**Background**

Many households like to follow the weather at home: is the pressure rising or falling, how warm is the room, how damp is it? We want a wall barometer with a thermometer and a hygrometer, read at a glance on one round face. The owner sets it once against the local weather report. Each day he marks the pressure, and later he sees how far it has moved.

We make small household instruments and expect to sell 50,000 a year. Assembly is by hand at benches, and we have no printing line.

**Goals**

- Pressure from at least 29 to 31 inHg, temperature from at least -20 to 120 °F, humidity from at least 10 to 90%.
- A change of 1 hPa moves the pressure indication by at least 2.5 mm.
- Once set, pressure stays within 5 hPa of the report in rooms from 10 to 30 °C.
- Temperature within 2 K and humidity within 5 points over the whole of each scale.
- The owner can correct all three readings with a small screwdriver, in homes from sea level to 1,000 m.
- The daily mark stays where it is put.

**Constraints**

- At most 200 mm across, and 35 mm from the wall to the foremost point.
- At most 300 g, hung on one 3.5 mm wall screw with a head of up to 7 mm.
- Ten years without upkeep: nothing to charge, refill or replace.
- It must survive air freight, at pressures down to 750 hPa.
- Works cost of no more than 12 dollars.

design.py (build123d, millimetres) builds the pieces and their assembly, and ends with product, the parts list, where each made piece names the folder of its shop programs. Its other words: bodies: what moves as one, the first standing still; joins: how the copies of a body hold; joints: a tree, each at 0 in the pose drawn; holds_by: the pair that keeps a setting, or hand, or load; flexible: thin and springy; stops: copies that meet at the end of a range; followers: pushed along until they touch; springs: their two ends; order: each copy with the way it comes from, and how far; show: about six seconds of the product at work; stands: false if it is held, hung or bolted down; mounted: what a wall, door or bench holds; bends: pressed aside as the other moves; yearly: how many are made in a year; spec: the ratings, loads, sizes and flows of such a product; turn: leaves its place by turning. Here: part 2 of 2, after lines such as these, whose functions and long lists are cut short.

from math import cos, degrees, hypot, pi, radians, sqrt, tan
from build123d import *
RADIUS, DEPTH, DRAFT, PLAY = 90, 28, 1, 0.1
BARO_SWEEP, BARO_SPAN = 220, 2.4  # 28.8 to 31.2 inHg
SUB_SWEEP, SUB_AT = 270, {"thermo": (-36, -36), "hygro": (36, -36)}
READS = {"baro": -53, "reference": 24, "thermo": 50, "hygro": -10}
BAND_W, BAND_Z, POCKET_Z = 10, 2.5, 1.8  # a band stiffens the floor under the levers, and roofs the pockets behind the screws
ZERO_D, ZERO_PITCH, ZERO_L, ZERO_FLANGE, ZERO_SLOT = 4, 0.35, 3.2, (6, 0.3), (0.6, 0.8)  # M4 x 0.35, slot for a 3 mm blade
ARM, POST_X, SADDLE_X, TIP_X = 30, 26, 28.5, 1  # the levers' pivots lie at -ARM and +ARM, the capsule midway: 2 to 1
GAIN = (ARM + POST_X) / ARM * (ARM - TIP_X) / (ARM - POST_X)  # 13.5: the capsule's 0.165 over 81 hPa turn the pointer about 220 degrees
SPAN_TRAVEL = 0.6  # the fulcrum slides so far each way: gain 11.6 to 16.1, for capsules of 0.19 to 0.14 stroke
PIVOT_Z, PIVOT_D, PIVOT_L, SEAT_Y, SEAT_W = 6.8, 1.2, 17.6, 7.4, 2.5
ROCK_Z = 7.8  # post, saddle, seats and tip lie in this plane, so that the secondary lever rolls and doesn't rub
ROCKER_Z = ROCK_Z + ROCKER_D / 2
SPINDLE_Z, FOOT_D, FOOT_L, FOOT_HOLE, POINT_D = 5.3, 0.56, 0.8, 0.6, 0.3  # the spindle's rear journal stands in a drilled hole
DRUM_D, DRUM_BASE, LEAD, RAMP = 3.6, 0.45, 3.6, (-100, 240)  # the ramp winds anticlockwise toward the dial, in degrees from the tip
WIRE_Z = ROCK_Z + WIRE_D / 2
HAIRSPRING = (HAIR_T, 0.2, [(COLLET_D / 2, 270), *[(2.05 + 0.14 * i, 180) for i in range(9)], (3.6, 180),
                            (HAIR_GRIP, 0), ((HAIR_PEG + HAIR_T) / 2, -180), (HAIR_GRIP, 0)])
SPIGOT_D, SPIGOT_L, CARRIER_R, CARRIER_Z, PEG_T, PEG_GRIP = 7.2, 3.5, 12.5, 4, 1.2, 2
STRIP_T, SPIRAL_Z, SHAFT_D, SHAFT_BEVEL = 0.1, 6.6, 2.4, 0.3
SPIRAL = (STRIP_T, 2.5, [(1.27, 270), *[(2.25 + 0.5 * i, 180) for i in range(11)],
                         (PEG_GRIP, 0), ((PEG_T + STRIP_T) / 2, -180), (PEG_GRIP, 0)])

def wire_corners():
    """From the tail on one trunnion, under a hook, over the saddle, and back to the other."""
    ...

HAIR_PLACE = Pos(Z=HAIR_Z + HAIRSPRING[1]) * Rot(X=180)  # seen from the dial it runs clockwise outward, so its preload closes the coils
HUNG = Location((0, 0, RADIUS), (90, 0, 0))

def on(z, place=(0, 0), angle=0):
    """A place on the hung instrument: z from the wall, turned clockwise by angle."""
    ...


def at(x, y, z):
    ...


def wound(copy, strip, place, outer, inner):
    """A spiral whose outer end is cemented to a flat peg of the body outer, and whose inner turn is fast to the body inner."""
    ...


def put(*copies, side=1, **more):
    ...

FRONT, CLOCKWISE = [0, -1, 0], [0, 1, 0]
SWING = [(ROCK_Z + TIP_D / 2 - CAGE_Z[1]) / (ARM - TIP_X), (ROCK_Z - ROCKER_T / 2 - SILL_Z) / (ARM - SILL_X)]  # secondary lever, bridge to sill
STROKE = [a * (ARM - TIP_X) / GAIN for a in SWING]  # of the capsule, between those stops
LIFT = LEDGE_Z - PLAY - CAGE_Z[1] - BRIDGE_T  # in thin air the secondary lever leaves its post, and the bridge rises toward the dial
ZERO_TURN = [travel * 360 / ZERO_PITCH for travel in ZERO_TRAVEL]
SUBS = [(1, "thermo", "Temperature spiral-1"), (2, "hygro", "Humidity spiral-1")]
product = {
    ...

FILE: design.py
    "joins": [
        ["Bezel-1", "Back-1", "crimp"],
        ["Adjusting screw-1", "Diaphragm-1", "solder"],
        ["Diaphragm-1", "Diaphragm-2", "weld"],  # electron beam, in vacuum
        ["Wire spring-1", "Support-1", "snap"],
        ["Stop ring-1", "Adjusting screw-1", "glue"],  # thread locker
        ["Drum-1", "Spindle-1", "overmould"],
        ["Hairspring-1", "Drum-1", "clamp"],
        ["Pressure hub-1", "Spindle-1", "press"],  # all three hubs wedge on tapers
        ["Pressure hub-1", "Pressure pointer-1", "stake"],
        ["Knob-1", "Reference pointer-1", "stake"],
        *[join for n, _, coil in SUBS for join in (
            [coil, f"Shaft-{n}", "solder"], [f"Bush-{n}", "Dial-1", "stake"],
            [f"Small hub-{n}", f"Shaft-{n}", "press"], [f"Small hub-{n}", f"Small pointer-{n}", "stake"])],
    ],
    "joints": [
        {"name": "zero", "type": "screw", "on": "case", "moves": "capsule", "at": at(0, 0, 0), "axis": FRONT, "pitch": ZERO_PITCH,
         "range": ZERO_TURN, "holds_by": ["Lock spring-1", "Adjusting screw-1"]},
        {"name": "span", "type": "slide", "on": "case", "moves": "fulcrum", "at": at(POST_X, 0, BAND_Z), "axis": [1, 0, 0],
         "range": [-SPAN_TRAVEL, SPAN_TRAVEL], "holds_by": ["Fulcrum-1", "Support-1"]},  # the maker sets it from behind, between two known pressures
        {"name": "primary", "type": "hinge", "on": "case", "moves": "primary lever", "at": at(-ARM, 0, PIVOT_Z), "axis": [0, 0, -1],
         "range": [degrees(s / ARM) for s in (STROKE[0], LIFT)], "holds_by": "load"},  # the air moves it, through the capsule
        {"name": "secondary", "type": "hinge", "on": "primary lever", "moves": "secondary lever", "at": at(ARM, 0, ROCKER_Z), "axis": [0, 0, -1],
         "range": [degrees(a) for a in SWING]},
        {"name": "pressure", "type": "hinge", "on": "primary lever", "moves": "pressure pointer", "at": at(0, 0, SPINDLE_Z), "axis": CLOCKWISE,
         "range": sorted(-s * GAIN * 360 / LEAD for s in STROKE)},
        {"name": "reference", "type": "hinge", "on": "case", "moves": "reference pointer", "at": at(0, 0, DEPTH), "axis": CLOCKWISE,
         "holds_by": ["Spring washer-1", "Reference pointer-1"]},
        *[joint for n, name, _ in SUBS for joint in (
            {"name": f"set {name}", "type": "hinge", "on": "case", "moves": f"{name} carrier", "at": at(*SUB_AT[name], CARRIER_Z),
             "axis": CLOCKWISE, "holds_by": [f"O-ring-{n}", f"Carrier-{n}"]},
            {"name": name, "type": "hinge", "on": f"{name} carrier", "moves": f"{name} pointer", "at": at(*SUB_AT[name], SPIRAL_Z),
             "axis": CLOCKWISE, "range": [-SUB_SWEEP / 2 - READS[name], SUB_SWEEP / 2 - READS[name]], "holds_by": "load"})],
    ],
    "bends": [["Lock spring-1", "Adjusting screw-1"],
              ["Diaphragm-2", "Primary lever-1"]],  # the lever doesn't bend the capsule, but follows it as the air or the screw moves it
    "springs": [
        {"copy": "Wire spring-1", "from": ["primary lever", at(*wire_corners()[0])], "to": ["secondary lever", at(SADDLE_X, 0, WIRE_Z)]},  # bowed under the hooks, it presses both ends toward the wall
        wound("Hairspring-1", HAIRSPRING, HUNG * HAIR_PLACE, "primary lever", "pressure pointer"),
        *[wound(coil, SPIRAL, on(SPIRAL_Z, SUB_AT[name]), f"{name} carrier", f"{name} pointer") for _, name, coil in SUBS],
    ],
    "stops": [
        *[{"joint": "secondary", "at": degrees(a), "between": ["Secondary lever-1", copy]} for a, copy in zip(SWING, ("Bridge-1", "Primary lever-1"))],
        *[{"joint": "span", "at": side * SPAN_TRAVEL, "between": ["Fulcrum screw-1", "Support-1"]} for side in (-1, 1)],
        {"joint": "zero", "at": ZERO_TURN[1], "between": ["Stop ring-1", "Support-1"]},
    ],
    "followers": [{"joint": "secondary", "between": ["Secondary lever-1", "Fulcrum-1"], "toward": 1},
                  {"joint": "pressure", "between": ["Drum-1", "Secondary lever-1"], "toward": 1}],  # the hairspring turns the ramp up to the tip
    "order": [
        {"group": "capsule", "steps": [{"put": ["Diaphragm-1"]}, put("Adjusting screw-1", side=-1), put("Diaphragm-2")]},  # soldered before it is shut and loaded
        {"group": "drum", "steps": [{"put": ["Spindle-1"]}, put("Drum-1"), put("Hairspring-1", side=-1)]},
        {"group": "cage", "steps": [{"put": ["Primary lever-1"]}, put("@drum"), put("Bridge-1"), put("Bridge screw-1", "Bridge screw-2")]},
        {"group": "movement", "steps": [
            {"put": ["Support-1"]}, put("Fulcrum-1"), put("Fulcrum screw-1", side=-1), put("Lock spring-1"), put("@capsule"),
            put("Stop ring-1", side=-1), put("@cage"),
            {"put": ["Secondary lever-1"], "turn": {"at": at(TIP_X, 0, ROCK_Z), "axis": [0, 0, -1], "angle": 5}, "path": [[2, 0, 0], [0, -30, 0]]},  # with the spindle wound 1.25 turns
            put("Wire spring-1")]},
        *[group for n, name, coil in SUBS for group in (
            {"group": f"{name} coil", "steps": [{"put": [f"Shaft-{n}"]}, put(coil)]},
            {"group": f"{name} hand", "steps": [{"put": [f"Small pointer-{n}"]}, put(f"Small hub-{n}")]})],
        {"group": "dial", "steps": [{"put": ["Dial-1"]}, put("Bush-1", "Bush-2")]},
        {"group": "hand", "steps": [{"put": ["Pressure pointer-1"]}, put("Pressure hub-1")]},
        {"group": "lens", "steps": [{"put": ["Knob-1"]}, *[put(copy, side=-1) for copy in ("Nylon washer-1", "Lens-1", "Spring washer-1", "Reference pointer-1")]]},
        {"put": ["Back-1"]}, put("@movement"), put("Support screw-1", "Support screw-2"), put("O-ring-1", "O-ring-2"), put("Carrier-1", "Carrier-2"),
        put("@thermo coil"), put("@hygro coil"), put("@dial"), put("@thermo hand"), put("@hygro hand"),
        put("@hand"),  # at 127 degrees, with the adjusting screw right out: the levers stand on their upper stop, clear of the capsule
        put("Spacer-1"), put("@lens"), put("Bezel-1"),
    ],
    "show": [
        {"move": {"reference": READS["baro"] - READS["reference"]}, "seconds": 1.2},
        {"move": {"primary": -0.23, "thermo": 40, "hygro": -60}, "seconds": 2},
        {"move": {"primary": 0.08, "thermo": -110, "hygro": 110}, "seconds": 2},
        {"move": {"primary": 0, "thermo": 0, "hygro": 0, "reference": 0}, "seconds": 1},
    ],
    "spec": {"size": [2 * RADIUS, None, 2 * RADIUS], "grams": 230,
             "work": [{"drive": "primary", "by": "fluid", "out": "pressure", "travel": BARO_SWEEP}]},
    "stands": False,
    "mounted": ["Back-1"],
}
